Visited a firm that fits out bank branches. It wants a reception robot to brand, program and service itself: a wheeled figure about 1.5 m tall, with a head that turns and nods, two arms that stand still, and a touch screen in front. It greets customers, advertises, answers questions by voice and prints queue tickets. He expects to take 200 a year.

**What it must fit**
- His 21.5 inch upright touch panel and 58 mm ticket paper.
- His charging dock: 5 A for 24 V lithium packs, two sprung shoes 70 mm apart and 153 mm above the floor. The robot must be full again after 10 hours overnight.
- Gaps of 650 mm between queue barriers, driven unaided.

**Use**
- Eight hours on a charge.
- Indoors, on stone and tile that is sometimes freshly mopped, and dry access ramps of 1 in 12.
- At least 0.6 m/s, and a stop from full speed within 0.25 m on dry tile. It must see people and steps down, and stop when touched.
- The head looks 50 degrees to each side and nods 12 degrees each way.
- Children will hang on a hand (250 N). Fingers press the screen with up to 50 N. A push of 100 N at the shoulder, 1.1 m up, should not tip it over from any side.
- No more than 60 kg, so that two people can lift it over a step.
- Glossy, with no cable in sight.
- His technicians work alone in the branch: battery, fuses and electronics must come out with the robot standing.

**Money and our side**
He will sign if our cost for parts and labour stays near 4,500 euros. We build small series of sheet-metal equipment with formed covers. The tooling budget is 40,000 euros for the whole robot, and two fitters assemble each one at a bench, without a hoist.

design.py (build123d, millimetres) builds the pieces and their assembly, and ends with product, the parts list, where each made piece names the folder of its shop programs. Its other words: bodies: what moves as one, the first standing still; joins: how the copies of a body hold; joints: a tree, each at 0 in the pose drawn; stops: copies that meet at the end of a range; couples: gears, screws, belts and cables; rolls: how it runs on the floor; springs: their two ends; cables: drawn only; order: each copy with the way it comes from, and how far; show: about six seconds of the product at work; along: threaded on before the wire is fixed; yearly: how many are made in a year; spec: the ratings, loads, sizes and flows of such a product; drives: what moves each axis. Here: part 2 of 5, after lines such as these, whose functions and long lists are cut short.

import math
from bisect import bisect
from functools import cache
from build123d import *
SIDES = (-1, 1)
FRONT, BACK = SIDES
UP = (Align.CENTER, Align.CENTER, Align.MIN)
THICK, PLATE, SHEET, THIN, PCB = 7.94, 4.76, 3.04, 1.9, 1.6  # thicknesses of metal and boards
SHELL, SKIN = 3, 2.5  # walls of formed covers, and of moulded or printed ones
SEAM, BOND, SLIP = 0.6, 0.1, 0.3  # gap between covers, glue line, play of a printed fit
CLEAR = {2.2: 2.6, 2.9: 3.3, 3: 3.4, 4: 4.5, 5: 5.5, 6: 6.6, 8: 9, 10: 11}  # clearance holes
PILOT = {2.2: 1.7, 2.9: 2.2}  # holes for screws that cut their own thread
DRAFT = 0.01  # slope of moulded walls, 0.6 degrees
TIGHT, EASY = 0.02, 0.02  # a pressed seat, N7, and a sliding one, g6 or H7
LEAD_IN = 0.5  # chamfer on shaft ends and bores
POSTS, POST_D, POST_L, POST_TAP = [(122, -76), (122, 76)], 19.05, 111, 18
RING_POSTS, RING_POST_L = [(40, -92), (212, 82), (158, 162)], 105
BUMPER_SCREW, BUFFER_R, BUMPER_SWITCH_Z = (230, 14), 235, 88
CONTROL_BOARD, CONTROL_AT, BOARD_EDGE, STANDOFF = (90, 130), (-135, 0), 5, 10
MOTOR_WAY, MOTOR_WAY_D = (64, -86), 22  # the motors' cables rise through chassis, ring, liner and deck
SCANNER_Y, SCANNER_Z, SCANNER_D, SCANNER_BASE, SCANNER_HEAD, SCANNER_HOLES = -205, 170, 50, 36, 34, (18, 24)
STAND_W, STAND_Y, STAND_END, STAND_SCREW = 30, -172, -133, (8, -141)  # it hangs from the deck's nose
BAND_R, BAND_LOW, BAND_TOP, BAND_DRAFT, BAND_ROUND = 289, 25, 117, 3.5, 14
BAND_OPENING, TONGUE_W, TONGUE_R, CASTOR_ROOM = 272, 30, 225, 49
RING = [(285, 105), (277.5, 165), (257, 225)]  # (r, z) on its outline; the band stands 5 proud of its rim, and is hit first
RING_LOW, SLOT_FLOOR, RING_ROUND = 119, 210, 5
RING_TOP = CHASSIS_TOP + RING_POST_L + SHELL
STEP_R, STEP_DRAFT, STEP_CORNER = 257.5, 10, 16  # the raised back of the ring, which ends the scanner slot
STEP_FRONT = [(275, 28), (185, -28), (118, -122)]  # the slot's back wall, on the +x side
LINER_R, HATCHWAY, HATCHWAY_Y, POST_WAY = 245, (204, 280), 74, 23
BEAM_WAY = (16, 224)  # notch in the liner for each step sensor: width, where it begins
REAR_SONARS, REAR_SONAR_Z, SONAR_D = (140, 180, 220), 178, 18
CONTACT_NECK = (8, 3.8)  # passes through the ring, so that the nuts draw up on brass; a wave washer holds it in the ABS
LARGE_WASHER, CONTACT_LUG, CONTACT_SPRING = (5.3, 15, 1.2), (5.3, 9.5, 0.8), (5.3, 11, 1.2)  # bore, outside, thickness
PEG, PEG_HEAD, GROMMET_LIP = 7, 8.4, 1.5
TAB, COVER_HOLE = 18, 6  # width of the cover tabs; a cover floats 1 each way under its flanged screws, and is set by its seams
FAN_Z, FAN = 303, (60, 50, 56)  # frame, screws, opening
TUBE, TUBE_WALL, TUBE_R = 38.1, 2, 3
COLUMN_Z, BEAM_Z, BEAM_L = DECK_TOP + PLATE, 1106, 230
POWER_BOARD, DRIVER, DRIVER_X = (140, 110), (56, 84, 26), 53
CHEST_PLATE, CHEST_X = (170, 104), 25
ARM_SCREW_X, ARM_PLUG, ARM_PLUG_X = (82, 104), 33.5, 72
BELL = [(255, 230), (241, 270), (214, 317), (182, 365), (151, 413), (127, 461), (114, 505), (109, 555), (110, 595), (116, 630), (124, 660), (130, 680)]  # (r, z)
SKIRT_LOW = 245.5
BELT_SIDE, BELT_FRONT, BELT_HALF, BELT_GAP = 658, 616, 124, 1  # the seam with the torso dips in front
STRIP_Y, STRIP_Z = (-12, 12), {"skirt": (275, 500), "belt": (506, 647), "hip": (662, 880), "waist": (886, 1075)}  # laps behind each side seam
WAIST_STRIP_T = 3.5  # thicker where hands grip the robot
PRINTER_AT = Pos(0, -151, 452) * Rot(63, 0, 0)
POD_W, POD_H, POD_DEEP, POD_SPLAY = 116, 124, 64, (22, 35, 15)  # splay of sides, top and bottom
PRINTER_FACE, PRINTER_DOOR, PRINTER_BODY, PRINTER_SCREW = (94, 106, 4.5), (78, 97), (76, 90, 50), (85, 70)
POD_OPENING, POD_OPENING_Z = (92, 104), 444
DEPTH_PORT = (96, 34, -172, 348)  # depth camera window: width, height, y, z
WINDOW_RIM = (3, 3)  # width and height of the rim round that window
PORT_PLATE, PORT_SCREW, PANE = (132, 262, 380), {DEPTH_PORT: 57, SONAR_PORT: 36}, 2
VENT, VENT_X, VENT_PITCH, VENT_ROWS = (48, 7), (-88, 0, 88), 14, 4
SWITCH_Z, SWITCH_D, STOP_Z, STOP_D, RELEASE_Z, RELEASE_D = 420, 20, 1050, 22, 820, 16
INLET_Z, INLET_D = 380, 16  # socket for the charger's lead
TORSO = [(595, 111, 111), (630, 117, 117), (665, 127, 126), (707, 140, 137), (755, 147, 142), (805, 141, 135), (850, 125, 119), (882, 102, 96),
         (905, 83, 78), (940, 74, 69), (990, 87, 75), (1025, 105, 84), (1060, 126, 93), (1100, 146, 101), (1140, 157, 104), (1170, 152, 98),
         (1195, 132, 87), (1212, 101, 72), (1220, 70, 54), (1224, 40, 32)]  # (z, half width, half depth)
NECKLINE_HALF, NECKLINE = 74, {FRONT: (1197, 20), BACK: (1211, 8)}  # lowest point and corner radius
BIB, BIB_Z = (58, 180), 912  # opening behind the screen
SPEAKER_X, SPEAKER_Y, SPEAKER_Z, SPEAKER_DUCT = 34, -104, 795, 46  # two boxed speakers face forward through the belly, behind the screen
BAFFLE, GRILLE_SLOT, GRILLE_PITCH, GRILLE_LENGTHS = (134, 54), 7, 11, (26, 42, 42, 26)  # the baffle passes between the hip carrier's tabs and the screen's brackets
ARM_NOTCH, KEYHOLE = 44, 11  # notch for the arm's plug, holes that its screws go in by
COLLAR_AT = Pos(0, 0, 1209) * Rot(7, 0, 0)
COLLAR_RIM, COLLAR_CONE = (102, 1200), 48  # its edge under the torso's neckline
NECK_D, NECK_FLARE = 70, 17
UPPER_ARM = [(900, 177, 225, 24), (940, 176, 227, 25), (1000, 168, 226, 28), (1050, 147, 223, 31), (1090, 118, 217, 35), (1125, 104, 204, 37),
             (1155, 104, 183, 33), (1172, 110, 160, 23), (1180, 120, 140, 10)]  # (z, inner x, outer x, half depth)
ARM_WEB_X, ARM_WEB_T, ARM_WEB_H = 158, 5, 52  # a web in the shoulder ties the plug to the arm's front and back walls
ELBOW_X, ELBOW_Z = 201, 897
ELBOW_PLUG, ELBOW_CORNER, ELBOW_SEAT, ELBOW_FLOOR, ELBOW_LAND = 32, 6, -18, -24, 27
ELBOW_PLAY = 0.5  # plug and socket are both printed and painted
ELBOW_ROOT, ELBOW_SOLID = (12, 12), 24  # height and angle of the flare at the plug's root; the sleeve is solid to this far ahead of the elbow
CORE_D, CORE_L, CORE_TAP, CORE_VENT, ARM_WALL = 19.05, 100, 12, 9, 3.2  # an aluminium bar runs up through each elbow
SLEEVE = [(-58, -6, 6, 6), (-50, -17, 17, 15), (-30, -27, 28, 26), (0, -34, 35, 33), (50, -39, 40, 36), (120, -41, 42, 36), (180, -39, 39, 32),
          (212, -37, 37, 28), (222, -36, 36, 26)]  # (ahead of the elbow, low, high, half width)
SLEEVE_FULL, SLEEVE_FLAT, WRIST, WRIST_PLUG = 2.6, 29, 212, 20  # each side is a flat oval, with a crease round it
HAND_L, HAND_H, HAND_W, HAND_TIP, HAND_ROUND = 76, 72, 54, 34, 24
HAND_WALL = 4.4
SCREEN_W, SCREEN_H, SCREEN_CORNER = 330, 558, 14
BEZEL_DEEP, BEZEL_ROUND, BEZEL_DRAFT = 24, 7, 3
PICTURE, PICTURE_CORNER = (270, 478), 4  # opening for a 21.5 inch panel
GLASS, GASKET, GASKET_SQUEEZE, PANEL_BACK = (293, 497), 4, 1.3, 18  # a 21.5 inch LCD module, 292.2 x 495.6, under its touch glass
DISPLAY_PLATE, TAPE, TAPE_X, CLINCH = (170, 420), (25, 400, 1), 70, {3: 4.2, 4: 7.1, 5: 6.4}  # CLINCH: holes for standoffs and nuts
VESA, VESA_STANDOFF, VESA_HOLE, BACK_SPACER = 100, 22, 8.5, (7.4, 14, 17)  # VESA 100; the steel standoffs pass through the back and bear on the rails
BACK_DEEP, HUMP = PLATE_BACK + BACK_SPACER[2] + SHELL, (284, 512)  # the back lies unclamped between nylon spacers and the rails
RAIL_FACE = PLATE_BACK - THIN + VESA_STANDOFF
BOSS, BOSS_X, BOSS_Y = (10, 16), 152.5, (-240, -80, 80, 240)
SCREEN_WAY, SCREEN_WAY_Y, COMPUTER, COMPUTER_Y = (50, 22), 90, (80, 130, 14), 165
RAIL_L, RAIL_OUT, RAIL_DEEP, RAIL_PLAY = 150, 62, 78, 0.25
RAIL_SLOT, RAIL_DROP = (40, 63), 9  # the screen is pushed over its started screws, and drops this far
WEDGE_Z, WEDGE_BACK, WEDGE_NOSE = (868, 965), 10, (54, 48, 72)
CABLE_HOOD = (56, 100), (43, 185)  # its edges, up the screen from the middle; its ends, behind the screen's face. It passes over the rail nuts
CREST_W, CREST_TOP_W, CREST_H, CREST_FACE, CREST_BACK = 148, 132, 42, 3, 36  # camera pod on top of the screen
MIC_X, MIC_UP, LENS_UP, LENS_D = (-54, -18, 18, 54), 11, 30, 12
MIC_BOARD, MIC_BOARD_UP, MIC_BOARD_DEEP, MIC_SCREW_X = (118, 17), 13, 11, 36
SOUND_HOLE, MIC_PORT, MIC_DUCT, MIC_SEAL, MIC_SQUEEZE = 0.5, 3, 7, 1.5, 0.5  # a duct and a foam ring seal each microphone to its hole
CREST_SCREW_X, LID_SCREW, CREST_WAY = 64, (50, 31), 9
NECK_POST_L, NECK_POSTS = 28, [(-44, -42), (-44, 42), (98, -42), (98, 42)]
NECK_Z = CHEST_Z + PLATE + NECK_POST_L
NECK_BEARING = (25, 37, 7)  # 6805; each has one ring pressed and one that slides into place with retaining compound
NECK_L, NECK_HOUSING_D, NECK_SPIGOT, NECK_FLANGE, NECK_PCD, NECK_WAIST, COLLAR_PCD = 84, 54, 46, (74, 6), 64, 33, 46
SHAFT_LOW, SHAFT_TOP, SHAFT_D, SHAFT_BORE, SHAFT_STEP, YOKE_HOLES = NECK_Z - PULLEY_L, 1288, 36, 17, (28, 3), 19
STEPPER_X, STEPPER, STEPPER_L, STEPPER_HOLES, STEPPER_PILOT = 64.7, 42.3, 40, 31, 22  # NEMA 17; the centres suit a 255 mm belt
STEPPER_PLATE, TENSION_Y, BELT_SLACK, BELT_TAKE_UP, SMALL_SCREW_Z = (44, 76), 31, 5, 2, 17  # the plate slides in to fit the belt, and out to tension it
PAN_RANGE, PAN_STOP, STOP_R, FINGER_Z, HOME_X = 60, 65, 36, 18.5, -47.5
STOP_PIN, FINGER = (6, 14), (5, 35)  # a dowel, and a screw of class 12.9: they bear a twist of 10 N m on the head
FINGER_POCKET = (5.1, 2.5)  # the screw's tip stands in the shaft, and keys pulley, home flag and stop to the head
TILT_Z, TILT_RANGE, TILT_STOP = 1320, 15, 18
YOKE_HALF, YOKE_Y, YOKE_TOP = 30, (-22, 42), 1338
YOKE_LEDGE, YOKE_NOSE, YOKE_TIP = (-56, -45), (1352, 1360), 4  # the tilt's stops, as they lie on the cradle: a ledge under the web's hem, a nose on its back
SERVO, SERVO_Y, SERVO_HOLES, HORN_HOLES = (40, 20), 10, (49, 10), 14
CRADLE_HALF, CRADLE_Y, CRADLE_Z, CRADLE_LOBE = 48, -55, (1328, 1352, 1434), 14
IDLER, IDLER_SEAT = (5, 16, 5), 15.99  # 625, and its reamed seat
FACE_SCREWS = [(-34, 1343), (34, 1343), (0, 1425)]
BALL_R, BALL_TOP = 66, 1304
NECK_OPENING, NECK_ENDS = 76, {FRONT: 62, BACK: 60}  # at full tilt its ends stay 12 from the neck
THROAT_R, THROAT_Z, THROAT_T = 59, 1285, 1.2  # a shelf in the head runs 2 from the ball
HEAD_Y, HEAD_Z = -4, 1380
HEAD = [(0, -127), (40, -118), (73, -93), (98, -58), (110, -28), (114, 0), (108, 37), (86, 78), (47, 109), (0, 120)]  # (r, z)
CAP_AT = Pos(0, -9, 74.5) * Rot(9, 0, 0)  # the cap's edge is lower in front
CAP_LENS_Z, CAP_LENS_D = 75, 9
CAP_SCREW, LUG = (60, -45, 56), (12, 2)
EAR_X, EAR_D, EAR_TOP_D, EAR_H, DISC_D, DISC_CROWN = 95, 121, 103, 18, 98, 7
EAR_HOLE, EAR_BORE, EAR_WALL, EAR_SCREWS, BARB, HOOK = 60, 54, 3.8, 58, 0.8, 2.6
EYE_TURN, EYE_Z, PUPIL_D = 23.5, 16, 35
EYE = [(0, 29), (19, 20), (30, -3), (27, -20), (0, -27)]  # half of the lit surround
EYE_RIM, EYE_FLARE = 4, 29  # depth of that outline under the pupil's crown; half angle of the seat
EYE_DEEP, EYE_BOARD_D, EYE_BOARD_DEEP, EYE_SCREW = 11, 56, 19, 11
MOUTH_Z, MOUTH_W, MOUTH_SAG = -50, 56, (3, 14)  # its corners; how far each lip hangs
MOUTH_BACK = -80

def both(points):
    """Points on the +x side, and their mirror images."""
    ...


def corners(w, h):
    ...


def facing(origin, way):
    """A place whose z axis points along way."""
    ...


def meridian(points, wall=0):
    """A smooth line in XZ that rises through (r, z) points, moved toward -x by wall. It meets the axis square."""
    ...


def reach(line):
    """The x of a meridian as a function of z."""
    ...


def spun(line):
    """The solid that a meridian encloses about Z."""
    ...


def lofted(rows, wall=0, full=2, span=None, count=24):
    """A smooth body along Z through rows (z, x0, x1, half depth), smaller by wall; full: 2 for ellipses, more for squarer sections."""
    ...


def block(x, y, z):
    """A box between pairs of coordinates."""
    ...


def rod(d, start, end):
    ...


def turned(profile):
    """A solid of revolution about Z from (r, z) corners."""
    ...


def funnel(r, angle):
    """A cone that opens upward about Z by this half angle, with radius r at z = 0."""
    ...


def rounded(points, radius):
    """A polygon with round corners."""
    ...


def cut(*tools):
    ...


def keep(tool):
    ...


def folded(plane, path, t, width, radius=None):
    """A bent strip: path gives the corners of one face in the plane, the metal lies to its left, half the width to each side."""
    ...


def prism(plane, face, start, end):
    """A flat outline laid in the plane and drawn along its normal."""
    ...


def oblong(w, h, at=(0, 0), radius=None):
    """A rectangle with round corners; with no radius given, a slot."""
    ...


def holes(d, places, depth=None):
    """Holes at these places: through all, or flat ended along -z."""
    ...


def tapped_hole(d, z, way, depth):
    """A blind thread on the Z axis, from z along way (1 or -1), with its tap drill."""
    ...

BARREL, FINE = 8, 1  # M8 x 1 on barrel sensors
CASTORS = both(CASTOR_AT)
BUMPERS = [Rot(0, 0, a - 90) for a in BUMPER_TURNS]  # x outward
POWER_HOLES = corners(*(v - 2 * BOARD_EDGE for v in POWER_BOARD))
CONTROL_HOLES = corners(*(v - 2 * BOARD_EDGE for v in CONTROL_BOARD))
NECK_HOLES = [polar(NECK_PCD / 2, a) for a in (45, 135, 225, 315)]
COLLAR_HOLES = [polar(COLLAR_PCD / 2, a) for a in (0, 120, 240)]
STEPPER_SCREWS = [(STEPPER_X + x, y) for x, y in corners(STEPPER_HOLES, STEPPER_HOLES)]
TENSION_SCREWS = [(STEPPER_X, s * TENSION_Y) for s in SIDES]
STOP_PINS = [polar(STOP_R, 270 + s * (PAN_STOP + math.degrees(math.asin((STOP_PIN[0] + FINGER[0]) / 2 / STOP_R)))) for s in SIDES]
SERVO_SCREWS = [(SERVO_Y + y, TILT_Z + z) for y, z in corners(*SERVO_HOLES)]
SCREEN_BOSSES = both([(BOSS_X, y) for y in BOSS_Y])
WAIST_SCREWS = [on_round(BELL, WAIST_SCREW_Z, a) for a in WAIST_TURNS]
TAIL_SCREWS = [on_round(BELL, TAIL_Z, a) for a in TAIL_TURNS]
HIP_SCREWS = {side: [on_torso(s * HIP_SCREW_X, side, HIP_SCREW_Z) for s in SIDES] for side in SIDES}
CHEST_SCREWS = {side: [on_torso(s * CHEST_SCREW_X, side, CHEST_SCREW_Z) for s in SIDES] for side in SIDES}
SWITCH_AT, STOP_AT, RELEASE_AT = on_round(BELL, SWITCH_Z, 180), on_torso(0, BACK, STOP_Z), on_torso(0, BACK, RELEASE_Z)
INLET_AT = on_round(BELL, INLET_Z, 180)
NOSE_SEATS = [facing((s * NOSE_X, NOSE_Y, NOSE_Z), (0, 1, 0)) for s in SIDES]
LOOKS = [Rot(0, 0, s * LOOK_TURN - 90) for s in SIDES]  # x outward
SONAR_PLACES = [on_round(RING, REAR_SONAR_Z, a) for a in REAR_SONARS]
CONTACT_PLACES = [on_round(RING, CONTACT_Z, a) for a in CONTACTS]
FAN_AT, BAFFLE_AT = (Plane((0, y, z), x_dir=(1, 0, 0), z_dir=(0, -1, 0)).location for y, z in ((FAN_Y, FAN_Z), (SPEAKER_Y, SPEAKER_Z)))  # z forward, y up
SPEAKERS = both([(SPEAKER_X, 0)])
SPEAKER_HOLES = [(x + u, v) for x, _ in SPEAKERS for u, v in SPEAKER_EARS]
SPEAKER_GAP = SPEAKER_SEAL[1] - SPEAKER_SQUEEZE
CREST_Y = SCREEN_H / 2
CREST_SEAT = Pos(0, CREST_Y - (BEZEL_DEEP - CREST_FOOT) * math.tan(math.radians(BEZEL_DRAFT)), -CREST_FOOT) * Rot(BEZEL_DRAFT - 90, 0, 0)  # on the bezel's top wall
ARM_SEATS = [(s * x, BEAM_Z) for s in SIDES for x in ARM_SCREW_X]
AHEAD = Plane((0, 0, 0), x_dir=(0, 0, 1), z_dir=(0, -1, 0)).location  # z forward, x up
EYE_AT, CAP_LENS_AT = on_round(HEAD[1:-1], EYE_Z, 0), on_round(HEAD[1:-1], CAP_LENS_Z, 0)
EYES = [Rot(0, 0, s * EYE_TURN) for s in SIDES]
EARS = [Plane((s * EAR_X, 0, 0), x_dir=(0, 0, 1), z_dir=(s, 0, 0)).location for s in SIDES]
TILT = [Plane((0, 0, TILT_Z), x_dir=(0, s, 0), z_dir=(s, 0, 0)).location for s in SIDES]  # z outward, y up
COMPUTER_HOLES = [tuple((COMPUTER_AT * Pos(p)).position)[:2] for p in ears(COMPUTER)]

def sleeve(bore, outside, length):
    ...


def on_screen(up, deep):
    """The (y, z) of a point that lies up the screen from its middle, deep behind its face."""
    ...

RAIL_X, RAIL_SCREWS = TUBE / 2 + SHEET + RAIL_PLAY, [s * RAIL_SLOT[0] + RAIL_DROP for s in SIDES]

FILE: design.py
def make_screen_bracket():
    """A wedge that is welded to the column's side; x along the robot's y, y up."""
    with BuildPart() as bracket:
        outline = [(WEDGE_BACK, z) for z in WEDGE_Z] + [on_screen(s * WEDGE_NOSE[0], WEDGE_NOSE[1]) for s in (1, -1)] + [on_screen(-WEDGE_NOSE[0], WEDGE_NOSE[2]), (-60, WEDGE_Z[0])]
        add(prism(Plane.XY, rounded(outline, 6), 0, SHEET))
        holes(CLINCH[5], [on_screen(up, RAIL_SLOT[1]) for up in RAIL_SCREWS])
    return bracket.part


def make_cable_hood():
    """Bonded between the brackets, it hides the screen's cables on their way into the torso. Drawn in the screen's frame."""
    (low, high), (near, far) = CABLE_HOOD
    half = TUBE / 2 - BOND
    with BuildPart() as hood:
        add(block((-half, half), (low, high), (-far, -near)))
        fillet(hood.edges().filter_by(Axis.Z).group_by(Axis.Y)[-1], 2)
        cut(block((SKIN - half, half - SKIN), (low - 1, high - SKIN), (-far - 1, 1 - near)))
    return hood.part


def make_screen_rail():
    """Two T slots with flared mouths hook it on the bracket's screws, either way up."""
    deep, r = RAIL_SLOT[1], CLEAR[5] / 2
    with BuildPart() as rail:
        add(folded(Plane.XZ, [(RAIL_OUT, -RAIL_FACE), (RAIL_X, -RAIL_FACE), (RAIL_X, -RAIL_DEEP)], SHEET, RAIL_L))
        fillet(rail.edges().filter_by(Axis.Z).group_by(Axis.X)[-1] + rail.edges().filter_by(Axis.X).group_by(Axis.Z)[0], 8)
        holes(CLEAR[4], [(VESA / 2, s * VESA / 2) for s in SIDES])
        with BuildSketch(Plane.YZ):
            with Locations(*both([(RAIL_SLOT[0], -deep)])):
                SlotCenterToCenter(2 * RAIL_DROP, 2 * r)
                Polygon((-r, 0), (-r, -8), (-r - 4, deep - RAIL_DEEP), (r + 4, deep - RAIL_DEEP), (r, -8), (r, 0), align=None)
        extrude(amount=RAIL_OUT, dir=(1, 0, 0), mode=Mode.SUBTRACT)
    return rail.part


# ================================================================ neck
def make_neck_plate():
    """The stepper stands up through its window; two screws in slots, clear of the belt, clamp the stepper's plate from above."""
    slide, middle = BELT_SLACK + BELT_TAKE_UP, (BELT_TAKE_UP - BELT_SLACK) / 2
    with BuildPart() as plate:
        add(prism(Plane.XY, oblong(*CHEST_PLATE, (CHEST_X, 0), 8), 0, PLATE))
        holes(NECK_SPIGOT + SLIP, [(0, 0)])
        cut(prism(Plane.XY, oblong(STEPPER + slide + 0.5, STEPPER + 0.5, (STEPPER_X + middle, 0), 3), 0, PLATE))
        cut(*[prism(Plane.XY, oblong(CLEAR[4] + slide, CLEAR[4], (x + middle, y)), 0, PLATE) for x, y in TENSION_SCREWS])
        holes(CLEAR[4], NECK_POSTS)
        holes(4, NECK_HOLES)
        holes(STOP_PIN[0], STOP_PINS)
        holes(BARREL, [(HOME_X, 0)])
    return plate.part


def make_stepper_plate():
    with BuildPart() as plate:
        add(prism(Plane.XY, oblong(*STEPPER_PLATE, (STEPPER_X, 0), 6), 0, PLATE))
        holes(STEPPER_PILOT + SLIP, [(STEPPER_X, 0)])
        holes(CLEAR[3], STEPPER_SCREWS)
        holes(4, TENSION_SCREWS)
    return plate.part


def make_neck_housing():
    """Two 6805 seats, the lower one tight and the upper one easy; the collar is screwed to its top."""
    seat, upper, wide, top = (NECK_BEARING[1] - TIGHT) / 2, (NECK_BEARING[1] + EASY) / 2, NECK_BEARING[2], PLATE + NECK_FLANGE[1]
    spigot, flange, barrel, waist, c = NECK_SPIGOT / 2, NECK_FLANGE[0] / 2, NECK_HOUSING_D / 2, NECK_WAIST / 2, LEAD_IN
    with BuildPart() as housing:
        with BuildSketch(Plane.XZ):
            Polygon((seat + c, 0), (spigot - c, 0), (spigot, c), (spigot, PLATE), (flange - c, PLATE), (flange, PLATE + c), (flange, top - c), (flange - c, top),
                    (barrel, top), (barrel, NECK_L - c), (barrel - c, NECK_L), (upper + c, NECK_L), (upper, NECK_L - c), (upper, NECK_L - wide), (waist, NECK_L - wide),
                    (waist, wide), (seat, wide), (seat, c), align=None)
        revolve(axis=Axis.Z)
        holes(CLEAR[4], NECK_HOLES)
        cut(*[Pos(p) * tapped_hole(3, NECK_L, -1, 8) for p in COLLAR_HOLES])
    return housing.part


FINGER_SEAT = facing((FINGER_POCKET[1] - NECK_BEARING[0] / 2, 0, SHAFT_LOW + FINGER_Z), (-1, 0, 0))


def make_neck_shaft():
    """Hollow for the head's cables. The upper bearing is pressed on under its step; the rest of the journal slides through the lower bearing and the pulley."""
    step, bore, seat, head, c = NECK_Z + NECK_L, SHAFT_BORE / 2, NECK_BEARING[0] / 2, SHAFT_D / 2, LEAD_IN
    journal, land = seat - EASY / 2, step - NECK_BEARING[2] - 1
    with BuildPart() as shaft:
        with BuildSketch(Plane.XZ):
            Polygon((bore, SHAFT_LOW), (journal - c, SHAFT_LOW), (journal, SHAFT_LOW + c), (journal, land - 1), (seat, land), (seat, step), (SHAFT_STEP[0] / 2, step),
                    (SHAFT_STEP[0] / 2, step + SHAFT_STEP[1]), (head, step + SHAFT_STEP[1]), (head, SHAFT_TOP - c), (head - c, SHAFT_TOP), (bore, SHAFT_TOP), align=None)
        revolve(axis=Axis.Z)
        cut(*[Pos(p) * tapped_hole(3, SHAFT_TOP, -1, 8) for p in corners(YOKE_HOLES, YOKE_HOLES)])
        holes(FINGER_POCKET[0], [FINGER_SEAT * Pos(0, 0, FINGER_POCKET[1])], FINGER_POCKET[1])
    return shaft.part


def tilted(y, z, angle):
    """Where a point of the head lies when it nods forward by the angle."""
    return Vector(0, TILT_Z) + Vector(y, z - TILT_Z).rotate(Axis.Z, angle)


def make_yoke():
    """The servo sits in one arm; the other takes the idler's screw. Both end the tilt: forward the cradle's web lands on their ledges, backward on their noses."""
    hem, web = CRADLE_Z[0], CRADLE_Y + SHEET
    chin = tilted(YOKE_LEDGE[0], hem - YOKE_TIP, TILT_STOP)
    ledge = [chin, *(tilted(y, hem, TILT_STOP) for y in YOKE_LEDGE)]
    nose = [tilted(web + YOKE_TIP, YOKE_NOSE[0] - YOKE_TIP, -TILT_STOP), *(tilted(web, z, -TILT_STOP) for z in YOKE_NOSE)]
    with BuildPart() as yoke:
        add(folded(Plane.XZ.offset(-sum(YOKE_Y) / 2), [(-YOKE_HALF, YOKE_TOP), (-YOKE_HALF, SHAFT_TOP), (YOKE_HALF, SHAFT_TOP), (YOKE_HALF, YOKE_TOP)], SHEET, YOKE_Y[1] - YOKE_Y[0]))
        fillet(yoke.edges().filter_by(Axis.X).group_by(Axis.Z)[-1], 6)
        add([prism(Plane.YZ, rounded([(0, chin.Y), *ledge, *nose, (0, TILT_Z)], 1), s * YOKE_HALF, s * (YOKE_HALF - SHEET)) for s in SIDES])
        holes(SHAFT_BORE, [(0, 0)])
        holes(CLEAR[3], corners(YOKE_HOLES, YOKE_HOLES))
        cut(prism(Plane.YZ, oblong(SERVO[0] + 1, SERVO[1] + 1, (SERVO_Y, TILT_Z), 0.5), 0, YOKE_HALF))
        holes(3, [facing((YOKE_HALF, *p), (1, 0, 0)) for p in SERVO_SCREWS], SHEET)
        holes(CLINCH[5], [TILT[0] * Pos(0, 0, YOKE_HALF)], SHEET)  # for a self-clinching M5 nut
    return yoke.part


def make_cradle():
    """One cheek is screwed to the servo's horn, the other holds the idler bearing; the web carries the face, and clears the neck ball's rim at full tilt."""
    hem, mid, top = CRADLE_Z
    half, nose, low = CRADLE_HALF + SHEET, CRADLE_LOBE, TILT_Z - CRADLE_LOBE
    with BuildPart() as cradle:
        add(folded(Plane.XY.offset((low + mid) / 2), [(-half, nose), (-half, CRADLE_Y), (half, CRADLE_Y), (half, nose)], SHEET, mid - low))
        cut(prism(Plane.YZ, Face(Wire.make_polygon([(-35, mid), (nose, TILT_Z + 12), (nose, mid)])), -half, half))
        cut(prism(Plane.YZ, Face(Wire.make_polygon([(CRADLE_Y, hem), (CRADLE_Y, low), (-10, low), (-26, hem)])), -half, half))
        add(prism(Plane.XZ, rounded([(-38, mid - 10), (38, mid - 10), (9, top), (-9, top)], 3), -CRADLE_Y - SHEET, -CRADLE_Y))
        holes(CLEAR[4], [facing((x, 0, z), (0, 1, 0)) for x, z in FACE_SCREWS])
        holes(IDLER_SEAT, [TILT[0] * Pos(0, 0, half)], SHEET)
        holes(CLEAR[3], [TILT[1] * Pos(0, s * HORN_HOLES / 2, half) for s in SIDES], SHEET)
    return cradle.part


IDLER_GAP = CRADLE_HALF - YOKE_HALF - 1


def make_idler_spacer():
    return sleeve(5.2, 8, IDLER_GAP)


# ================================================================ circuit boards
def board(outline, screw, places):
    with BuildPart() as part:
        add(prism(Plane.XY, outline, 0, PCB))
        holes(screw, places)
    return part.part


def make_power_board():
    return board(oblong(*POWER_BOARD, radius=3), 3.2, POWER_HOLES)


def make_control_board():
    return board(oblong(*CONTROL_BOARD, radius=3), 3.2, CONTROL_HOLES)


MIC_HOLES, EYE_HOLES = both([(MIC_SCREW_X, 1)]), both([(EYE_SCREW, 0)])


def make_microphone_board():
    """The microphones sit on its back, and listen through a sound hole each."""
    with BuildPart() as part:
        add(board(oblong(*MIC_BOARD, radius=2), 2.7, MIC_HOLES))
        holes(SOUND_HOLE, [(x, MIC_UP - MIC_BOARD_UP) for x in MIC_X])
    return part.part


def make_eye_board():
    return board(Face(Wire.make_circle(EYE_BOARD_D / 2)), 2.7, EYE_HOLES)


# ================================================================ base covers
def band_body(wall=0, top=BAND_TOP):
    slope = math.tan(math.radians(BAND_DRAFT))
    radius = lambda z: BAND_R - (BAND_TOP - z) * slope - wall * math.hypot(1, slope)
    low = BAND_LOW + wall
    with BuildPart() as body:
        with BuildSketch(Plane.XZ) as profile:
            Polygon((0, low), (radius(low), low), (radius(top), top), (0, top), align=None)
            fillet(profile.vertices().sort_by_distance((radius(low), low, 0))[0], BAND_ROUND - wall)
        revolve(axis=Axis.Z)
    return body.part


def band_opening():
    """The band's open floor leaves a tongue under each rubber mount, room for its stroke beside the wheels, and room for the castors to swivel."""
    with BuildSketch() as opening:
        Circle(BAND_OPENING)
        with Locations(*CASTORS):
            Circle(CASTOR_ROOM)
        with Locations(*[at * Pos(TONGUE_R, 0) for at in BUMPERS]):
            Rectangle(BAND_R - TONGUE_R, TONGUE_W, align=(Align.MIN, Align.CENTER), mode=Mode.SUBTRACT)
        fillet(opening.vertices(), 7)
    return opening.face()


def make_band():
    """The bumper: it floats on six soft rubber mounts, and a push of about 30 N from any side trips a switch. A foot pushes it on in under the ring."""
    with BuildPart() as band:
        add(band_body())
        cut(band_body(SHELL, BAND_TOP + 1), prism(Plane.XY, band_opening(), 0, BAND_TOP))
        holes(CLEAR[4], [at * Pos(BUFFER_R, 0) for at in BUMPERS])
    return band.part


def ring_body(wall=0, low=RING_LOW):
    """The ring up to the slot's floor, and the step behind the slot."""
    floor, slope = SLOT_FLOOR - wall, math.tan(math.radians(STEP_DRAFT))
    with BuildPart() as lower:
        add(spun(meridian(RING, wall)))
        keep(block((-400, 400), (-400, 400), (low, floor)))
        fillet(lower.edges().group_by(Axis.Z)[-1], RING_ROUND - wall)
    with BuildPart() as step:
        with BuildSketch(Plane.XY.offset(floor)) as plan:
            Circle(STEP_R)
            Polygon(*STEP_FRONT[::-1], (275, 300), (-275, 300), *[(-x, y) for x, y in STEP_FRONT], align=None, mode=Mode.INTERSECT)
            fillet([v for v in plan.vertices() if v.Y < STEP_FRONT[0][1] and abs(v.Y) > 0.01], STEP_CORNER)
            if wall:
                offset(amount=-wall * (math.hypot(1, slope) - slope))
        extrude(amount=RING_TOP - SLOT_FLOOR, taper=STEP_DRAFT)
        fillet(step.edges().group_by(Axis.Z)[-1], RING_ROUND - wall)
    return lower.part + step.part


def hatchway():
    """The openings of ring and liner, for the battery, the column's screws, the cables and the posts."""
    return [oblong(*HATCHWAY, (0, HATCHWAY_Y), 10), *(Pos(p) * Face(Wire.make_circle(d / 2)) for d, places in ((POST_WAY, POSTS), (MOTOR_WAY_D + 4, [MOTOR_WAY])) for p in both(places))]


def scanner_way(end):
    """Lets the scanner and its stand up; it ends at this y."""
    with BuildSketch() as way:
        with Locations((0, SCANNER_Y)):
            Circle(SCANNER_D / 2 + 1.5)
            Rectangle(STAND_W + 6, end - SCANNER_Y, align=(Align.CENTER, Align.MIN))
        fillet([v for v in way.vertices() if v.Y > SCANNER_Y + 1], 7)
    return way.face()


SCANNER_WAY_END = STAND_Y + 7


def make_ring():
    with BuildPart() as ring:
        add(ring_body())
        cut(ring_body(SHELL, RING_LOW - 1), *[prism(Plane.XY, face, SLOT_FLOOR, RING_TOP + 1) for face in hatchway()])
        cut(prism(Plane.XY, scanner_way(SCANNER_WAY_END), SLOT_FLOOR - SHELL - 1, SLOT_FLOOR + 1))
        holes(CLEAR[4], both(RING_POSTS))
        holes(SONAR_D + 0.5, [at * Pos(0, 0, 1) for at in SONAR_PLACES], SHELL + 3)
        holes(CONTACT_NECK[0] + 0.5, [at * Pos(0, 0, 1) for at in CONTACT_PLACES], SHELL + 3)
    return ring.part


def make_liner():
    """The dark ceiling of the scanner slot; its rim centres the skirt."""
    with BuildPart() as liner:
        Cylinder(LINER_R, SHELL, align=UP)
        cut(*[prism(Plane.XY, face, 0, SHELL) for face in (*hatchway(), scanner_way(STAND_END))])
        cut(*copies(block((BEAM_WAY[1], LINER_R), (-BEAM_WAY[0] / 2, BEAM_WAY[0] / 2), (0, SHELL)), LOOKS))
        holes(CLEAR[4], both(RING_POSTS))
    return liner.part


# ================================================================ skirt
@cache
def bell(wall=0):
    return spun(meridian(BELL, wall))


def half_space(side, low, high):
    return block((-300, 300), (side * SEAM / 2, side * 300), (low, high))

def beyond_belt(lift, way):
    """What lies over (way 1) or under (-1) the front seam between skirt and torso, seen from ahead."""
    sag, half = BELT_SIDE - BELT_FRONT, BELT_HALF + 20
    radius = (BELT_HALF ** 2 + sag ** 2) / (2 * sag)
    end = BELT_FRONT + lift + radius - math.sqrt(radius ** 2 - half ** 2)
    with BuildSketch() as sketch:
        with BuildLine():
            ThreePointArc((-half, end), (0, BELT_FRONT + lift), (half, end))
            Polyline((half, end), (half + 30, end + way * 120), (-half - 30, end + way * 120), (-half, end))
        make_face()
    return sketch.face()


def port_outline(port, grow=0):
    w, h, _, z = port
    return oblong(w + 2 * grow, h + 2 * grow, (0, z))


def skirt_openings(side):
    """What is routed out of a half, seen along y."""
    if side == FRONT:
        return [oblong(*POD_OPENING, (0, POD_OPENING_Z), 8), *(port_outline(port, SKIN + SLIP) for port in PORT_SCREW)]
    return [oblong(*VENT, (x, FAN_Z + (k - (VENT_ROWS - 1) / 2) * VENT_PITCH)) for x in VENT_X for k in range(VENT_ROWS)]


def skirt_holes(side):
    if side == FRONT:
        return [(COVER_HOLE, at) for at in WAIST_SCREWS[::3]]
    return [*((COVER_HOLE, at) for at in WAIST_SCREWS[1:3] + TAIL_SCREWS), (SWITCH_D + 0.5, SWITCH_AT), (INLET_D + 0.5, INLET_AT)]


def skirt_half(side):
    with BuildPart() as half:
        add(bell())
        cut(bell(SHELL))
        keep(half_space(side, SKIRT_LOW, BELT_SIDE))
        if side == FRONT:
            cut(prism(Plane.XZ, beyond_belt(0, 1), -300, 300))
        cut(*[prism(Plane.XZ, face, -300, 300) for face in skirt_openings(side)])
        for d, at in skirt_holes(side):
            holes(d, [at * Pos(0, 0, 2)], SHELL + 5)
    return half.part


def make_skirt_front():
    return skirt_half(FRONT)


def make_skirt_back():
    return skirt_half(BACK)


def lap(body, heights, thick=SKIN):
    """Bonded behind the front half's edge; the back half laps over it."""
    with BuildPart() as strip:
        add(body(SHELL + BOND).rotate(Axis.Z, 180) & block((0, 300), STRIP_Y, heights))
        cut(body(SHELL + BOND + thick).rotate(Axis.Z, 180))
    return strip.part


def make_seam_strip():
    return lap(bell, STRIP_Z["skirt"])


def make_belt_strip():
    """It ends under the belt line, so that the skirt's front draws out from beneath the torso."""
    return lap(bell, STRIP_Z["belt"])


def pod_body(wall=0):
    side, top, bottom = (math.tan(math.radians(a)) for a in POD_SPLAY)
    with BuildPart() as body:
        for deep in (wall, POD_DEEP):
            a, b, c = (deep * slope - wall * math.hypot(1, slope) for slope in (side, top, bottom))
            with BuildSketch(Plane((0, (b - c) / 2, -deep))):
                RectangleRounded(POD_W + 2 * a, POD_H + b + c, 7 - wall + deep / 10)
        loft()
        fillet(body.edges().group_by(Axis.Z)[-1], 4 - wall)
    return body.part


def make_printer_pod():
    """Bonded on the skirt; origin in the middle of its face."""
    with BuildPart() as pod:
        add(pod_body())
        cut(pod_body(SKIN), PRINTER_AT.inverse() * bell(-BOND))
        cut(prism(Plane.XY, oblong(PRINTER_BODY[0] + 1, PRINTER_BODY[1] + 1, radius=2), -SKIN - 1, 1))
        holes(CLEAR[3], corners(*PRINTER_SCREW), SKIN)
    return pod.part


def make_sensor_housing():
    """Bonded inside the skirt: two level pockets, for the depth camera and the sonar, and two pegs that snap into the deck's grommets."""
    wide, low, high = PORT_PLATE
    neck = PLATE + GROMMET_LIP
    peg = turned([(0, -GROMMET_LIP), (PEG / 2, -GROMMET_LIP), (PEG / 2, neck), (PEG_HEAD / 2, neck + 1), (PEG_HEAD / 2, neck + 2), (2, neck + 7), (0, neck + 7)])
    with BuildPart() as housing:
        for port, x in PORT_SCREW.items():
            add([rod(8, (s * x, -260, port[3]), (s * x, port[2] + 12, port[3])) for s in SIDES])
        add([at * rod(12, (0, 0, -85), (0, 0, -GROMMET_LIP)) for at in NOSE_SEATS])
        keep(bell(SHELL + 1))
        add(copies(peg, NOSE_SEATS))
        add((bell(SHELL + BOND) - bell(SHELL + BOND + SKIN)) & prism(Plane.XZ, oblong(wide, high - low, (0, (low + high) / 2), 10), 0, 300))
        for port, x in PORT_SCREW.items():
            y, z = port[2:]
            add(prism(Plane.XZ, port_outline(port, SKIN), -y - 2 * SKIN, 300) & bell())
            cut(prism(Plane.XZ, port_outline(port), -y - PANE * (port == DEPTH_PORT), 300), prism(Plane.XZ, port_outline(port, -3 * (port == DEPTH_PORT)), 100, 300))
            holes(PILOT[2.9], [facing((s * x, y + 12, z), (0, 1, 0)) for s in SIDES], 9)
    return housing.part


def make_window():
    with BuildPart() as window:
        with BuildSketch():
            SlotOverall(DEPTH_PORT[0] - 2 * SLIP, DEPTH_PORT[1] - 2 * SLIP)
        extrude(amount=PANE)
    return window.part


def make_window_rim():
    wide, high = WINDOW_RIM
    with BuildPart() as rim:
        with BuildSketch():
            SlotOverall(DEPTH_PORT[0] - 2 * SLIP, DEPTH_PORT[1] - 2 * SLIP)
            SlotOverall(DEPTH_PORT[0] - 2 * wide, DEPTH_PORT[1] - 2 * wide, mode=Mode.SUBTRACT)
        extrude(amount=high)
        fillet(rim.edges().group_by(Axis.Z)[-1], 0.8)
    return rim.part


# ================================================================ torso and arms
@cache
def trunk(wall=0):
    return lofted([(z, -a, a, b) for z, a, b in TORSO], wall, count=56)


def neckline(side):
    low, corner = NECKLINE[side]
    return oblong(2 * NECKLINE_HALF, 80, (0, low + 40), corner)


def torso_holes(side):
    return [(COVER_HOLE, at) for at in HIP_SCREWS[side] + CHEST_SCREWS[side]] + [(STOP_D + 0.5, STOP_AT), (RELEASE_D + 0.5, RELEASE_AT)] * (side == BACK)


def arm_notch(s):
    """Takes the edge of a half away, under the shoulder, as far as the arm's plug needs."""
    wide, deep = (reach(meridian([(row[k], row[0]) for row in TORSO], SHELL)) for k in (1, 2))
    inner = [(s * wide(z) * math.sqrt(1 - (ARM_NOTCH / 2 / deep(z)) ** 2), z) for z in (BEAM_Z - ARM_NOTCH / 2, BEAM_Z + ARM_NOTCH / 2)]
    return rounded(inner + [(s * 170, z) for _, z in inner[::-1]], 7)


def torso_openings(side):
    """What is routed out of a half, seen along y."""
    own = [oblong(*BIB, (0, BIB_Z), 10)] if side == FRONT else [Pos(p) * Face(Wire.make_circle(KEYHOLE / 2)) for p in ARM_SEATS]
    return [*own, *map(arm_notch, SIDES), neckline(side)]


def grille(side):
    """Slots in front of the speakers."""
    rows = [(length, SPEAKER_Z + (k - (len(GRILLE_LENGTHS) - 1) / 2) * GRILLE_PITCH) for k, length in enumerate(GRILLE_LENGTHS)]
    return [oblong(length, GRILLE_SLOT, (x, z)) for x, _ in SPEAKERS for length, z in rows if side == FRONT]


def torso_half(side):
    with BuildPart() as half:
        add(trunk() & half_space(side, BELT_FRONT if side == FRONT else BELT_SIDE + BELT_GAP, 1300))
        cut(trunk(SHELL))
        if side == FRONT:
            cut(prism(Plane.XZ, beyond_belt(BELT_GAP, -1), -300, 300))
        cut(*[prism(Plane.XZ, face, -300, 300) for face in torso_openings(side) + grille(side)])
        for d, at in torso_holes(side):
            holes(d, [at * Pos(0, 0, 2)], SHELL + 5)
    return half.part


def make_torso_front():
    return torso_half(FRONT)


def make_torso_back():
    return torso_half(BACK)


def make_speaker_panel():
    """A baffle for the speakers, with a duct from each to its grille; the ducts' rims are bonded into the torso's front."""
    ducts = lambda d, start=0: [BAFFLE_AT * rod(d, (*p, start), (*p, 60)) for p in SPEAKERS]
    with BuildPart() as panel:
        add(ducts(SPEAKER_DUCT + 2 * SHELL))
        keep(trunk(SHELL + 2 * BOND))
        add(BAFFLE_AT * prism(Plane.XY, oblong(*BAFFLE, radius=6), 0, SHELL))
        add([BAFFLE_AT * rod(8, (*p, -SPEAKER_GAP), (*p, 8)) for p in SPEAKER_HOLES])
        cut(*ducts(SPEAKER_DUCT, -1))
        holes(PILOT[2.9], [BAFFLE_AT * Pos(p) for p in SPEAKER_HOLES])
    return panel.part


def make_hip_strip():
    return lap(trunk, STRIP_Z["hip"])


def make_waist_strip():
    return lap(trunk, STRIP_Z["waist"], WAIST_STRIP_T)


NECK_SHELF = NECK_Z + NECK_L
BALL_FOOT = TILT_Z - math.sqrt(BALL_R ** 2 - (NECK_D / 2) ** 2)
NECK_BORE = NECK_D / 2 - SKIN


def collar_body(wall=0):
    """Yoke, flare and neck; with a wall, their inside up to the shelf."""
    flare, foot, top = NECK_FLARE + wall, COLLAR_AT.position.Z - wall, NECK_SHELF if wall else BALL_FOOT
    r, tip = (NECK_D / 2 - wall + (BALL_FOOT - z) * DRAFT for z in (foot + flare, top))
    with BuildPart() as body:
        with BuildSketch(Plane.XZ):
            with BuildLine():
                Polyline((r, foot + flare), (tip, top), (0, top), (0, foot - 12), (r + flare + 12, foot - 12), (r + flare, foot - 3))
                RadiusArc((r + flare, foot - 3), (r, foot + flare), flare + 4)
            make_face()
        revolve(axis=Axis.Z)
        add(trunk(SHELL + SEAM + wall) & COLLAR_AT * block((-200, 200), (-200, 200), (-40, -wall)))
    return body.part


def collar_rim():
    r, z = COLLAR_RIM
    return Pos(0, 0, z) * Rot(0, 0, 90) * funnel(r, COLLAR_CONE)


def collar_pocket():
    """The room over the shelf, and the shelf's holes."""
    floor = NECK_SHELF + SHELL
    pocket = turned([(0, floor), (NECK_BORE - (BALL_FOOT - floor) * DRAFT, floor), (NECK_BORE, BALL_FOOT), (0, BALL_FOOT)])
    return pocket + [rod(d, (*p, NECK_SHELF), (*p, floor)) for d, p in [(SHAFT_D + 2, (0, 0)), *((CLEAR[3], p) for p in COLLAR_HOLES)]]


def make_collar():
    """The white yoke of the shoulders and the neck in one; its shelf is screwed to the neck housing."""
    with BuildPart() as collar:
        add(collar_body() & collar_rim())
        cut(collar_body(SKIN), collar_pocket())
    return collar.part


def make_neck_ball():
    """Bonded into the neck; its rim stays above the head's shelf at every tilt."""
    spigot, bore, inner = NECK_BORE - BOND, NECK_BORE - SKIN, BALL_R - SKIN
    rim, lip = (math.sqrt(r ** 2 - (TILT_Z - BALL_TOP) ** 2) for r in (BALL_R, inner))
    floor = TILT_Z - math.sqrt(inner ** 2 - bore ** 2)
    with BuildPart() as ball:
        with BuildSketch(Plane.XZ):
            with BuildLine():
                Polyline((bore, floor), (bore, BALL_FOOT - 6), (spigot - LEAD_IN, BALL_FOOT - 6), (spigot, BALL_FOOT - 5), (spigot, BALL_FOOT), (NECK_D / 2, BALL_FOOT))
                RadiusArc((NECK_D / 2, BALL_FOOT), (rim, BALL_TOP), -BALL_R)
                Line((rim, BALL_TOP), (lip, BALL_TOP))
                RadiusArc((bore, floor), (lip, BALL_TOP), -inner)
            make_face()
        revolve(axis=Axis.Z)
    return ball.part


@cache
def sleeve_body(wall=0):
    """Along z from the elbow to the wrist; x is up."""
    return lofted(SLEEVE, wall, SLEEVE_FULL, (SLEEVE[0][0] + 3 * max(wall, 0), SLEEVE[-1][0] - 4))


def make_left_upper_arm():
    """One square plug goes into the shoulder beam; the other, with the elbow's core bonded in, into the sleeve. Above the core, 250 N on the hand bends the wall with 10 MPa."""
    half, seat, land = ARM_PLUG / 2, ELBOW_Z + ELBOW_SEAT, ELBOW_Z + ELBOW_LAND
    bore, vent = (CORE_D + SLIP) / 2, CORE_VENT / 2
    deep, inside = CORE_L + bore - vent, lofted(UPPER_ARM, SKIN / 2, span=(1060, 1150))
    with BuildPart() as plug:
        with BuildSketch(Plane((ELBOW_X, 0, seat))):
            RectangleRounded(ELBOW_PLUG, ELBOW_PLUG, ELBOW_CORNER)
        extrude(amount=land - seat)
        extrude(plug.faces().sort_by(Axis.Z)[-1], amount=ELBOW_ROOT[0], taper=-ELBOW_ROOT[1])
        chamfer(plug.faces().sort_by(Axis.Z)[0].edges(), LEAD_IN)
    with BuildPart() as arm:
        add(lofted(UPPER_ARM))
        cut(lofted(UPPER_ARM, ARM_WALL, span=(seat + deep + 1, 1170)), trunk(-1), Pos(ELBOW_X, 0, ELBOW_Z) * AHEAD * sleeve_body(-SEAM))
        cut(block((0, 300), (-50, 50), (0, land + 4)))
        add(prism(Plane.YZ, oblong(ARM_PLUG, ARM_PLUG, (0, BEAM_Z), 2), ARM_PLUG_X, ARM_WEB_X + ARM_WEB_T))
        add(block((ARM_WEB_X, 230), (-half + 1, half - 1), (BEAM_Z - half + 1, BEAM_Z + half - 1)) & inside)
        add(block((ARM_WEB_X, ARM_WEB_X + ARM_WEB_T), (-50, 50), (BEAM_Z - ARM_WEB_H / 2, BEAM_Z + ARM_WEB_H / 2)) & inside)
        chamfer(arm.faces().sort_by(Axis.X)[0].edges(), 1)
        cut(block((ARM_PLUG_X, 185), (8 - half, half - 8), (BEAM_Z - half + 6, BEAM_Z + half - 6)))
        holes(6, [facing((x, 0, BEAM_Z), (0, 1, 0)) for x in ARM_SCREW_X])  # for M5 inserts
        add(plug.part)
        cut(Pos(ELBOW_X, 0, seat) * turned([(0, 0), (bore + LEAD_IN, 0), (bore, LEAD_IN), (bore, CORE_L - LEAD_IN), (vent, deep - LEAD_IN), (vent, deep + 2), (0, deep + 2)]))
    return arm.part


def make_right_upper_arm():
    with BuildPart() as arm:
        add(make_left_upper_arm().mirror(Plane.YZ))
    return arm.part


def make_elbow_core():
    """Bridges the root of the elbow's plug. If it bears 250 N on the hand alone, it is bent with 92 MPa."""
    with BuildPart() as core:
        Cylinder(CORE_D / 2, CORE_L, align=UP)
        chamfer(core.edges().filter_by(GeomType.CIRCLE), LEAD_IN)
        cut(tapped_hole(5, 0, 1, CORE_TAP))
    return core.part


def make_sleeve():
    """The orange forearm. A screw from below, into the elbow's core, draws the upper arm into its socket, whose flats take a push on the hand."""
    flats = lambda wall: block((-60, 60), (wall - SLEEVE_FLAT, SLEEVE_FLAT - wall), (-70, WRIST + wall))
    with BuildPart() as socket:
        with BuildSketch(Plane.YZ.offset(ELBOW_SEAT)):
            RectangleRounded(ELBOW_PLUG + ELBOW_PLAY, ELBOW_PLUG + ELBOW_PLAY, ELBOW_CORNER + ELBOW_PLAY / 2)
        extrude(amount=ELBOW_LAND - 1 - ELBOW_SEAT)
        extrude(socket.faces().sort_by(Axis.X)[-1], amount=ELBOW_ROOT[0], taper=-ELBOW_ROOT[1])
    with BuildPart() as part:
        add(sleeve_body() & flats(0))
        cut((sleeve_body(SKIN) & flats(SKIN)) - block((-60, 60), (-60, 60), (-70, ELBOW_SOLID)), socket.part)
        cut(*[rod(d, (-60, 0, 0), (x, 0, 0)) for d, x in ((LARGE_WASHER[1] + 1, ELBOW_FLOOR), (CLEAR[5], ELBOW_SEAT))])
    return part.part


def hand_body(wall=0, start=0):
    """A mitten with a round end; z forward from the wrist, x up."""
    shrink = wall + start * DRAFT
    with BuildPart() as body:
        with BuildSketch(Plane.XY.offset(start)):
            Rectangle(HAND_H - 2 * shrink, HAND_W - 2 * shrink)
        extrude(amount=HAND_L - wall - start, taper=math.degrees(DRAFT))
        fillet(body.edges().filter_by(Axis.Y).group_by(Axis.Z)[-1], HAND_TIP - wall)
        fillet([e for e in body.edges() if abs(e.center().Y) > 1 and e.center().Z > start + 1], HAND_ROUND - wall)
    return body.part


def hand_cuff():
    """Bonded into the sleeve."""
    rim = Pos(0, 0, -WRIST) * (sleeve_body(SKIN + SLIP) & block((-60, 60), (-60, 60), (0, WRIST))).faces().sort_by(Axis.Z)[-1].outer_wire()
    return Solid.make_loft([rim, Pos(0, 0, -WRIST_PLUG) * rim.scale(1 - DRAFT, about=(0, 0, 0))], True)


def make_hand():
    with BuildPart() as hand:
        add([hand_body(), hand_cuff()])
        cut(hand_body(HAND_WALL, -WRIST_PLUG))
    return hand.part


# ================================================================ screen
def bezel_body(wall=0, past=0):
    slope = math.tan(math.radians(BEZEL_DRAFT))
    inset = wall * math.hypot(1, slope) - past * slope
    with BuildPart() as body:
        with BuildSketch(Plane.XY.offset(-BEZEL_DEEP - past)):
            RectangleRounded(SCREEN_W - 2 * inset, SCREEN_H - 2 * inset, SCREEN_CORNER - inset)
        extrude(amount=BEZEL_DEEP + past - wall, taper=BEZEL_DRAFT)
        fillet(body.edges().group_by(Axis.Z)[-1], BEZEL_ROUND - wall)
    return body.part


BEZEL_HOLES = [(CREST_WAY, CREST_SEAT), *((CLEAR[2.9], CREST_SEAT * Pos(s * CREST_SCREW_X, 0)) for s in SIDES)]


def make_bezel():
    with BuildPart() as bezel:
        add(bezel_body())
        cut(bezel_body(SHELL, 1), prism(Plane.XY, oblong(*PICTURE, radius=PICTURE_CORNER), -10, 1))
        for d, at in BEZEL_HOLES:
            holes(d, [at * Pos(0, 0, 1)], SHELL + 2)
    return bezel.part


def back_body(wall=0, size=(SCREEN_W + 20, SCREEN_H + 20)):
    """A flat flange with a hump, seen from behind; wall takes its inside."""
    flange = -BEZEL_DEEP + wall
    inset = wall * math.tan(math.radians(22.5))
    with BuildPart() as body:
        with BuildSketch(Plane.XY.offset(flange)):
            RectangleRounded(HUMP[0] - 2 * inset, HUMP[1] - 2 * inset, 30 - inset)
        extrude(amount=BEZEL_DEEP - BACK_DEEP, taper=45)
        fillet(body.edges().group_by(Axis.Z)[0], 8 - wall)
        with Locations((0, 0, flange)):
            Box(*size, 1, align=UP) if wall else Box(*size, SHELL + 1, align=UP)
    return body.part


def back_outline():
    return oblong(SCREEN_W - 2 * SHELL - 2 * SEAM - 1, SCREEN_H - 2 * SHELL - 2 * SEAM - 1, radius=SCREEN_CORNER - SHELL - SEAM)


def make_screen_back():
    with BuildPart() as back:
        add(back_body())
        cut(back_body(SHELL))
        keep(prism(Plane.XY, back_outline(), -BACK_DEEP, 0))
        holes(CLEAR[2.9], SCREEN_BOSSES)
        holes(VESA_HOLE, corners(VESA, VESA))
        cut(prism(Plane.XY, oblong(*SCREEN_WAY, (0, SCREEN_WAY_Y)), -BACK_DEEP, 0))
    return back.part


def make_screen_boss():
    with BuildPart() as boss:
        with BuildSketch():
            RectangleRounded(*BOSS, 3)
        extrude(amount=BEZEL_DEEP - 2 * SHELL - BOND)
        holes(PILOT[2.9], [Rot(180, 0, 0)], 13)
    return boss.part


def make_display_plate():
    """Taped to the display's back; self-clinching standoffs make its VESA 100 pattern, and two studs take the computer."""
    with BuildPart() as plate:
        with BuildSketch():
            RectangleRounded(*DISPLAY_PLATE, 6)
        extrude(amount=THIN)
        holes(CLINCH[4], corners(VESA, VESA))
        holes(3, COMPUTER_HOLES)
    return plate.part


def make_gasket():
    with BuildPart() as gasket:
        with BuildSketch():
            RectangleRounded(GLASS[0] - 2, GLASS[1] - 2, 3)
            RectangleRounded(PICTURE[0] + 2, PICTURE[1] + 2, PICTURE_CORNER, mode=Mode.SUBTRACT)
        extrude(amount=GASKET)
    return gasket.part


def crest_outline(wall=0):
    low, top = CREST_Y - 2 + 1.6 * wall, CREST_Y + CREST_H - wall
    with BuildSketch() as outline:
        Polygon((wall - CREST_W / 2, low), (CREST_W / 2 - wall, low), (CREST_TOP_W / 2 - wall, top), (wall - CREST_TOP_W / 2, top), align=None)
        fillet(outline.vertices().group_by(Axis.Y)[-1], 9 - wall)
    return outline.face()


def make_crest():
    """The pod above the screen, for the face camera and four microphones."""
    inner, back, duct = -CREST_FACE - SKIN, SKIN - CREST_BACK, MIC_SEAL - MIC_SQUEEZE - MIC_BOARD_DEEP
    with BuildPart() as crest:
        add(prism(Plane.XY, crest_outline(), back, -CREST_FACE))
        fillet([e for e in crest.edges().group_by(Axis.Z)[-1] if e.center().Y > CREST_Y], 2)
        cut(bezel_body(-SLIP / 2, 20), prism(Plane.XY, crest_outline(SKIN), back, inner))
        add(rod(LENS_D + 4, (0, CREST_Y + LENS_UP, inner), (0, CREST_Y + LENS_UP, inner - 6)))
        add([rod(6, (x, CREST_Y + MIC_BOARD_UP + y, inner), (x, CREST_Y + MIC_BOARD_UP + y, -MIC_BOARD_DEEP)) for x, y in MIC_HOLES])
        add([rod(MIC_DUCT, (x, CREST_Y + MIC_UP, inner), (x, CREST_Y + MIC_UP, duct)) for x in MIC_X])
        add([rod(7, (x, CREST_Y + y, inner), (x, CREST_Y + y, back)) for x, y in both([LID_SCREW])])
        add([CREST_SEAT * rod(8, (s * CREST_SCREW_X, 0, 1), (s * CREST_SCREW_X, 0, 8)) for s in SIDES])
        holes(LENS_D + 2 * BOND, [(0, CREST_Y + LENS_UP)])
        holes(MIC_PORT, [(x, CREST_Y + MIC_UP, 0) for x in MIC_X], -duct)
        holes(PILOT[2.2], [facing((x, CREST_Y + MIC_BOARD_UP + y, -MIC_BOARD_DEEP), (0, 0, -1)) for x, y in MIC_HOLES], 5.2)
        holes(PILOT[2.9], [facing((x, CREST_Y + y, back), (0, 0, -1)) for x, y in both([LID_SCREW])], 9)
        holes(PILOT[2.9], [CREST_SEAT * Pos(s * CREST_SCREW_X, 0, 9) for s in SIDES], 10)
        holes(CREST_WAY, [CREST_SEAT * Pos(0, 0, 5)], 6)
    return crest.part


def make_crest_lid():
    with BuildPart() as lid:
        add(prism(Plane.XY, crest_outline(), -CREST_BACK, SKIN - CREST_BACK))
        cut(bezel_body(-SLIP / 2, 20))
        holes(CLEAR[2.9], [(x, CREST_Y + y) for x, y in both([LID_SCREW])])
    return lid.part


# ================================================================ head; origin at its centre
@cache
def skull(wall=0):
    return spun(meridian(HEAD, wall))


def cap_space(gap):
    return CAP_AT * block((-200, 200), (-200, 200), (gap, 120))


def eye_plug(grow=0):
    """The lit surround widens inward, so that its seat draws from the face's core."""
    wires = []
    for deep in (0, EYE_DEEP):
        points = [Vector(x, y) * (1 + (grow + (deep - EYE_RIM) * math.tan(math.radians(EYE_FLARE))) / math.hypot(x, y)) for x, y in EYE + [(-x, y) for x, y in EYE[-2:0:-1]]]
        wires.append(Pos(0, 0, -deep) * Wire([Edge.make_spline(points, periodic=True, parameters=list(range(len(points) + 1)))]))
    return EYE_AT * Solid.make_loft(wires, True)


def mouth_outline(grow=0):
    with BuildSketch() as outline:
        with BuildLine():
            for sag in MOUTH_SAG:
                ThreePointArc((-MOUTH_W / 2, MOUTH_Z), (0, MOUTH_Z - sag), (MOUTH_W / 2, MOUTH_Z))
        make_face()
        fillet(outline.vertices(), 1)
        if grow:
            offset(amount=grow)
    return outline.face()


def head_outside(side):
    return skull() & block((-EAR_X, EAR_X), (side * SEAM / 2, side * 150), (-150, 150))


def head_inside(side):
    near, far = EAR_X - EAR_WALL, EAR_X - EAR_WALL - 150 * DRAFT
    return skull(SKIN) & prism(Plane.XY, Face(Wire.make_polygon([(-near, 0), (near, 0), (far, side * 150), (-far, side * 150)])), -150, 150)


def ear_pilots(side):
    """For M3 inserts."""
    return [at * Pos(p) * rod(4, (0, 0, 0), (0, 0, -EAR_WALL - 1)) for at in EARS for p in corners(EAR_SCREWS, EAR_SCREWS) if (at * Pos(p)).position.Y * side > 0]


def neck_opening(side, r, far):
    """A round-ended notch that reaches this far from the neck's axis."""
    end = side * far - HEAD_Y
    middle = end - side * r
    wide = r + abs(middle) * 2 * DRAFT
    with BuildSketch() as opening:
        with BuildLine():
            ThreePointArc((-r, middle), (0, end), (r, middle))
            Polyline((r, middle), (wide, 0), (-wide, 0), (-r, middle))
        make_face()
    return opening.face()


def throat(side):
    """The shelf round the neck ball, which keeps fingers out of the head."""
    z, thin, thick = THROAT_Z - HEAD_Z, THROAT_T / 2, THROAT_T / 2 + 80 * DRAFT
    section = Face(Wire.make_polygon([(side * SEAM / 2, z - thin), (side * 80, z - thick), (side * 80, z + thick), (side * SEAM / 2, z + thin)]))
    opening = neck_opening(side, THROAT_R, THROAT_R) if side == BACK else Pos(0, -HEAD_Y) * Face(Wire.make_circle(THROAT_R))
    with BuildPart() as shelf:
        add(prism(Plane.YZ, section, -90, 90) & skull(SKIN / 2))
        cut(prism(Plane.XY, opening, -150, 0))
    return shelf.part


def head_half(side):
    """A moulded shell with a flat seat for each ear and a long opening for the neck."""
    with BuildPart() as half:
        add(head_outside(side))
        cut(head_inside(side), cap_space(0), rod(EAR_HOLE, (-150, 0, 0), (150, 0, 0)))
        cut(prism(Plane.XY, neck_opening(side, NECK_OPENING / 2, NECK_ENDS[side]), -150, -70), *ear_pilots(side))
        add(throat(side))
    return half.part


FACE_BOSSES = [facing(p, (0, 1, 0)) for p in [(x, CRADLE_Y - HEAD_Y, z - HEAD_Z) for x, z in FACE_SCREWS] + both([CAP_SCREW])]


def make_face_shell():
    """Five cored bosses take M4 inserts, for the cradle and the cap."""
    boss = turned([(0, 0), (4.2, 0), (4.2 + 70 * DRAFT, -70), (0, -70)])
    core = turned([(0, 0), (2.5, 0), (2.5, -7), (2.5 - 63 * DRAFT, -70), (0, -70)])
    with BuildPart() as face:
        add(head_half(FRONT))
        add([at * boss & skull(SKIN / 2) for at in FACE_BOSSES])
        cut(*[at * core & skull(SKIN + BOND) for at in FACE_BOSSES])
        cut(*[at * eye_plug(1.5 * BOND) for at in EYES], prism(Plane.XZ, mouth_outline(SLIP), -MOUTH_BACK, 150))
    return face.part


def make_head_back():
    return head_half(BACK)


CAP_HOLES = [(CAP_LENS_D + 2 * BOND, CAP_LENS_AT), *((CLEAR[4], at * Pos(0, 0, LUG[1] + 2 * BOND)) for at in FACE_BOSSES[-2:])]


def cap_blank():
    x, y, z = CAP_SCREW
    with BuildPart() as lug:
        with BuildSketch(Plane((x, y + LUG[1] / 2 + BOND, z - LUG[0] / 2))):
            Rectangle(*LUG)
        extrude(amount=60, taper=-math.degrees(DRAFT))
    with BuildPart() as cap:
        add(skull().rotate(Axis.Z, 90) & cap_space(SEAM / 2))
        cut(skull(SKIN).rotate(Axis.Z, 90))
        add([one & skull(SKIN / 2) for one in (lug.part, lug.part.mirror(Plane.YZ))])
    return cap.part


def make_cap():
    """Two lugs are screwed to the face; the small camera is bonded in over the brow."""
    with BuildPart() as cap:
        add(cap_blank())
        for d, at in CAP_HOLES:
            holes(d, [at * Pos(0, 0, 1)], SKIN + 2)
    return cap.part


def make_ear_ring():
    """Bridges the seam of the head: two screws go into each half."""
    base, top, bore, spigot = EAR_D / 2, EAR_TOP_D / 2, EAR_BORE / 2, EAR_HOLE / 2 - SLIP
    with BuildPart() as ring:
        with BuildSketch(Plane.XZ) as profile:
            Polygon((bore, -SHELL), (spigot - LEAD_IN, -SHELL), (spigot, LEAD_IN - SHELL), (spigot, 0), (base, 0), (base - 1.5, EAR_H / 3), (top, EAR_H), (top - 5, EAR_H),
                    (base - 5, EAR_H / 3), (base - 5, SKIN), (bore + 1, SKIN), (bore, SKIN - 1), align=None)
            fillet(profile.vertices().sort_by_distance((base - 1.5, EAR_H / 3, 0))[0], 20)
        revolve(axis=Axis.Z)
        holes(CLEAR[3], corners(EAR_SCREWS, EAR_SCREWS))
    return ring.part


def make_ear_disc():
    """Hides the screws; three long hooks snap behind the ring's spigot, and their ramps let go at a pull of about 20 N."""
    r, hook, barb, top = DISC_D / 2, EAR_BORE / 2 - BOND, BOND + BARB, EAR_H + DISC_CROWN
    with BuildPart() as disc:
        with BuildSketch(Plane.XZ):
            with BuildLine():
                TangentArc((0, top), (r, EAR_H + 1.5), tangent=(1, 0))
                Polyline((r, EAR_H + 1.5), (r, EAR_H), (r - 8, EAR_H))
                TangentArc((0, top - SKIN), (r - 8, EAR_H), tangent=(1, 0))
                Line((0, top - SKIN), (0, top))
            make_face()
        revolve(axis=Axis.Z)
        hooks = turned([(hook - HOOK, top - 3), (hook - HOOK, -SHELL - 5), (hook - 0.6, -SHELL - 5), (hook + barb, -SHELL - barb - 0.5), (hook + barb, -SHELL - barb),
                        (hook, -SHELL), (hook, top - 3)])
        add([(hooks & block((-40, 0), (-5, 5), (-20, 40))).rotate(Axis.Z, a) for a in (0, 120, 240)])
    return disc.part

def make_eye_lens():
    """Lit from behind; it goes into its seat from inside. Drawn for an eye that looks straight ahead."""
    with BuildPart() as lens:
        add(eye_plug() & skull())
        holes(PUPIL_D + 2 * BOND, [EYE_AT])
    return lens.part
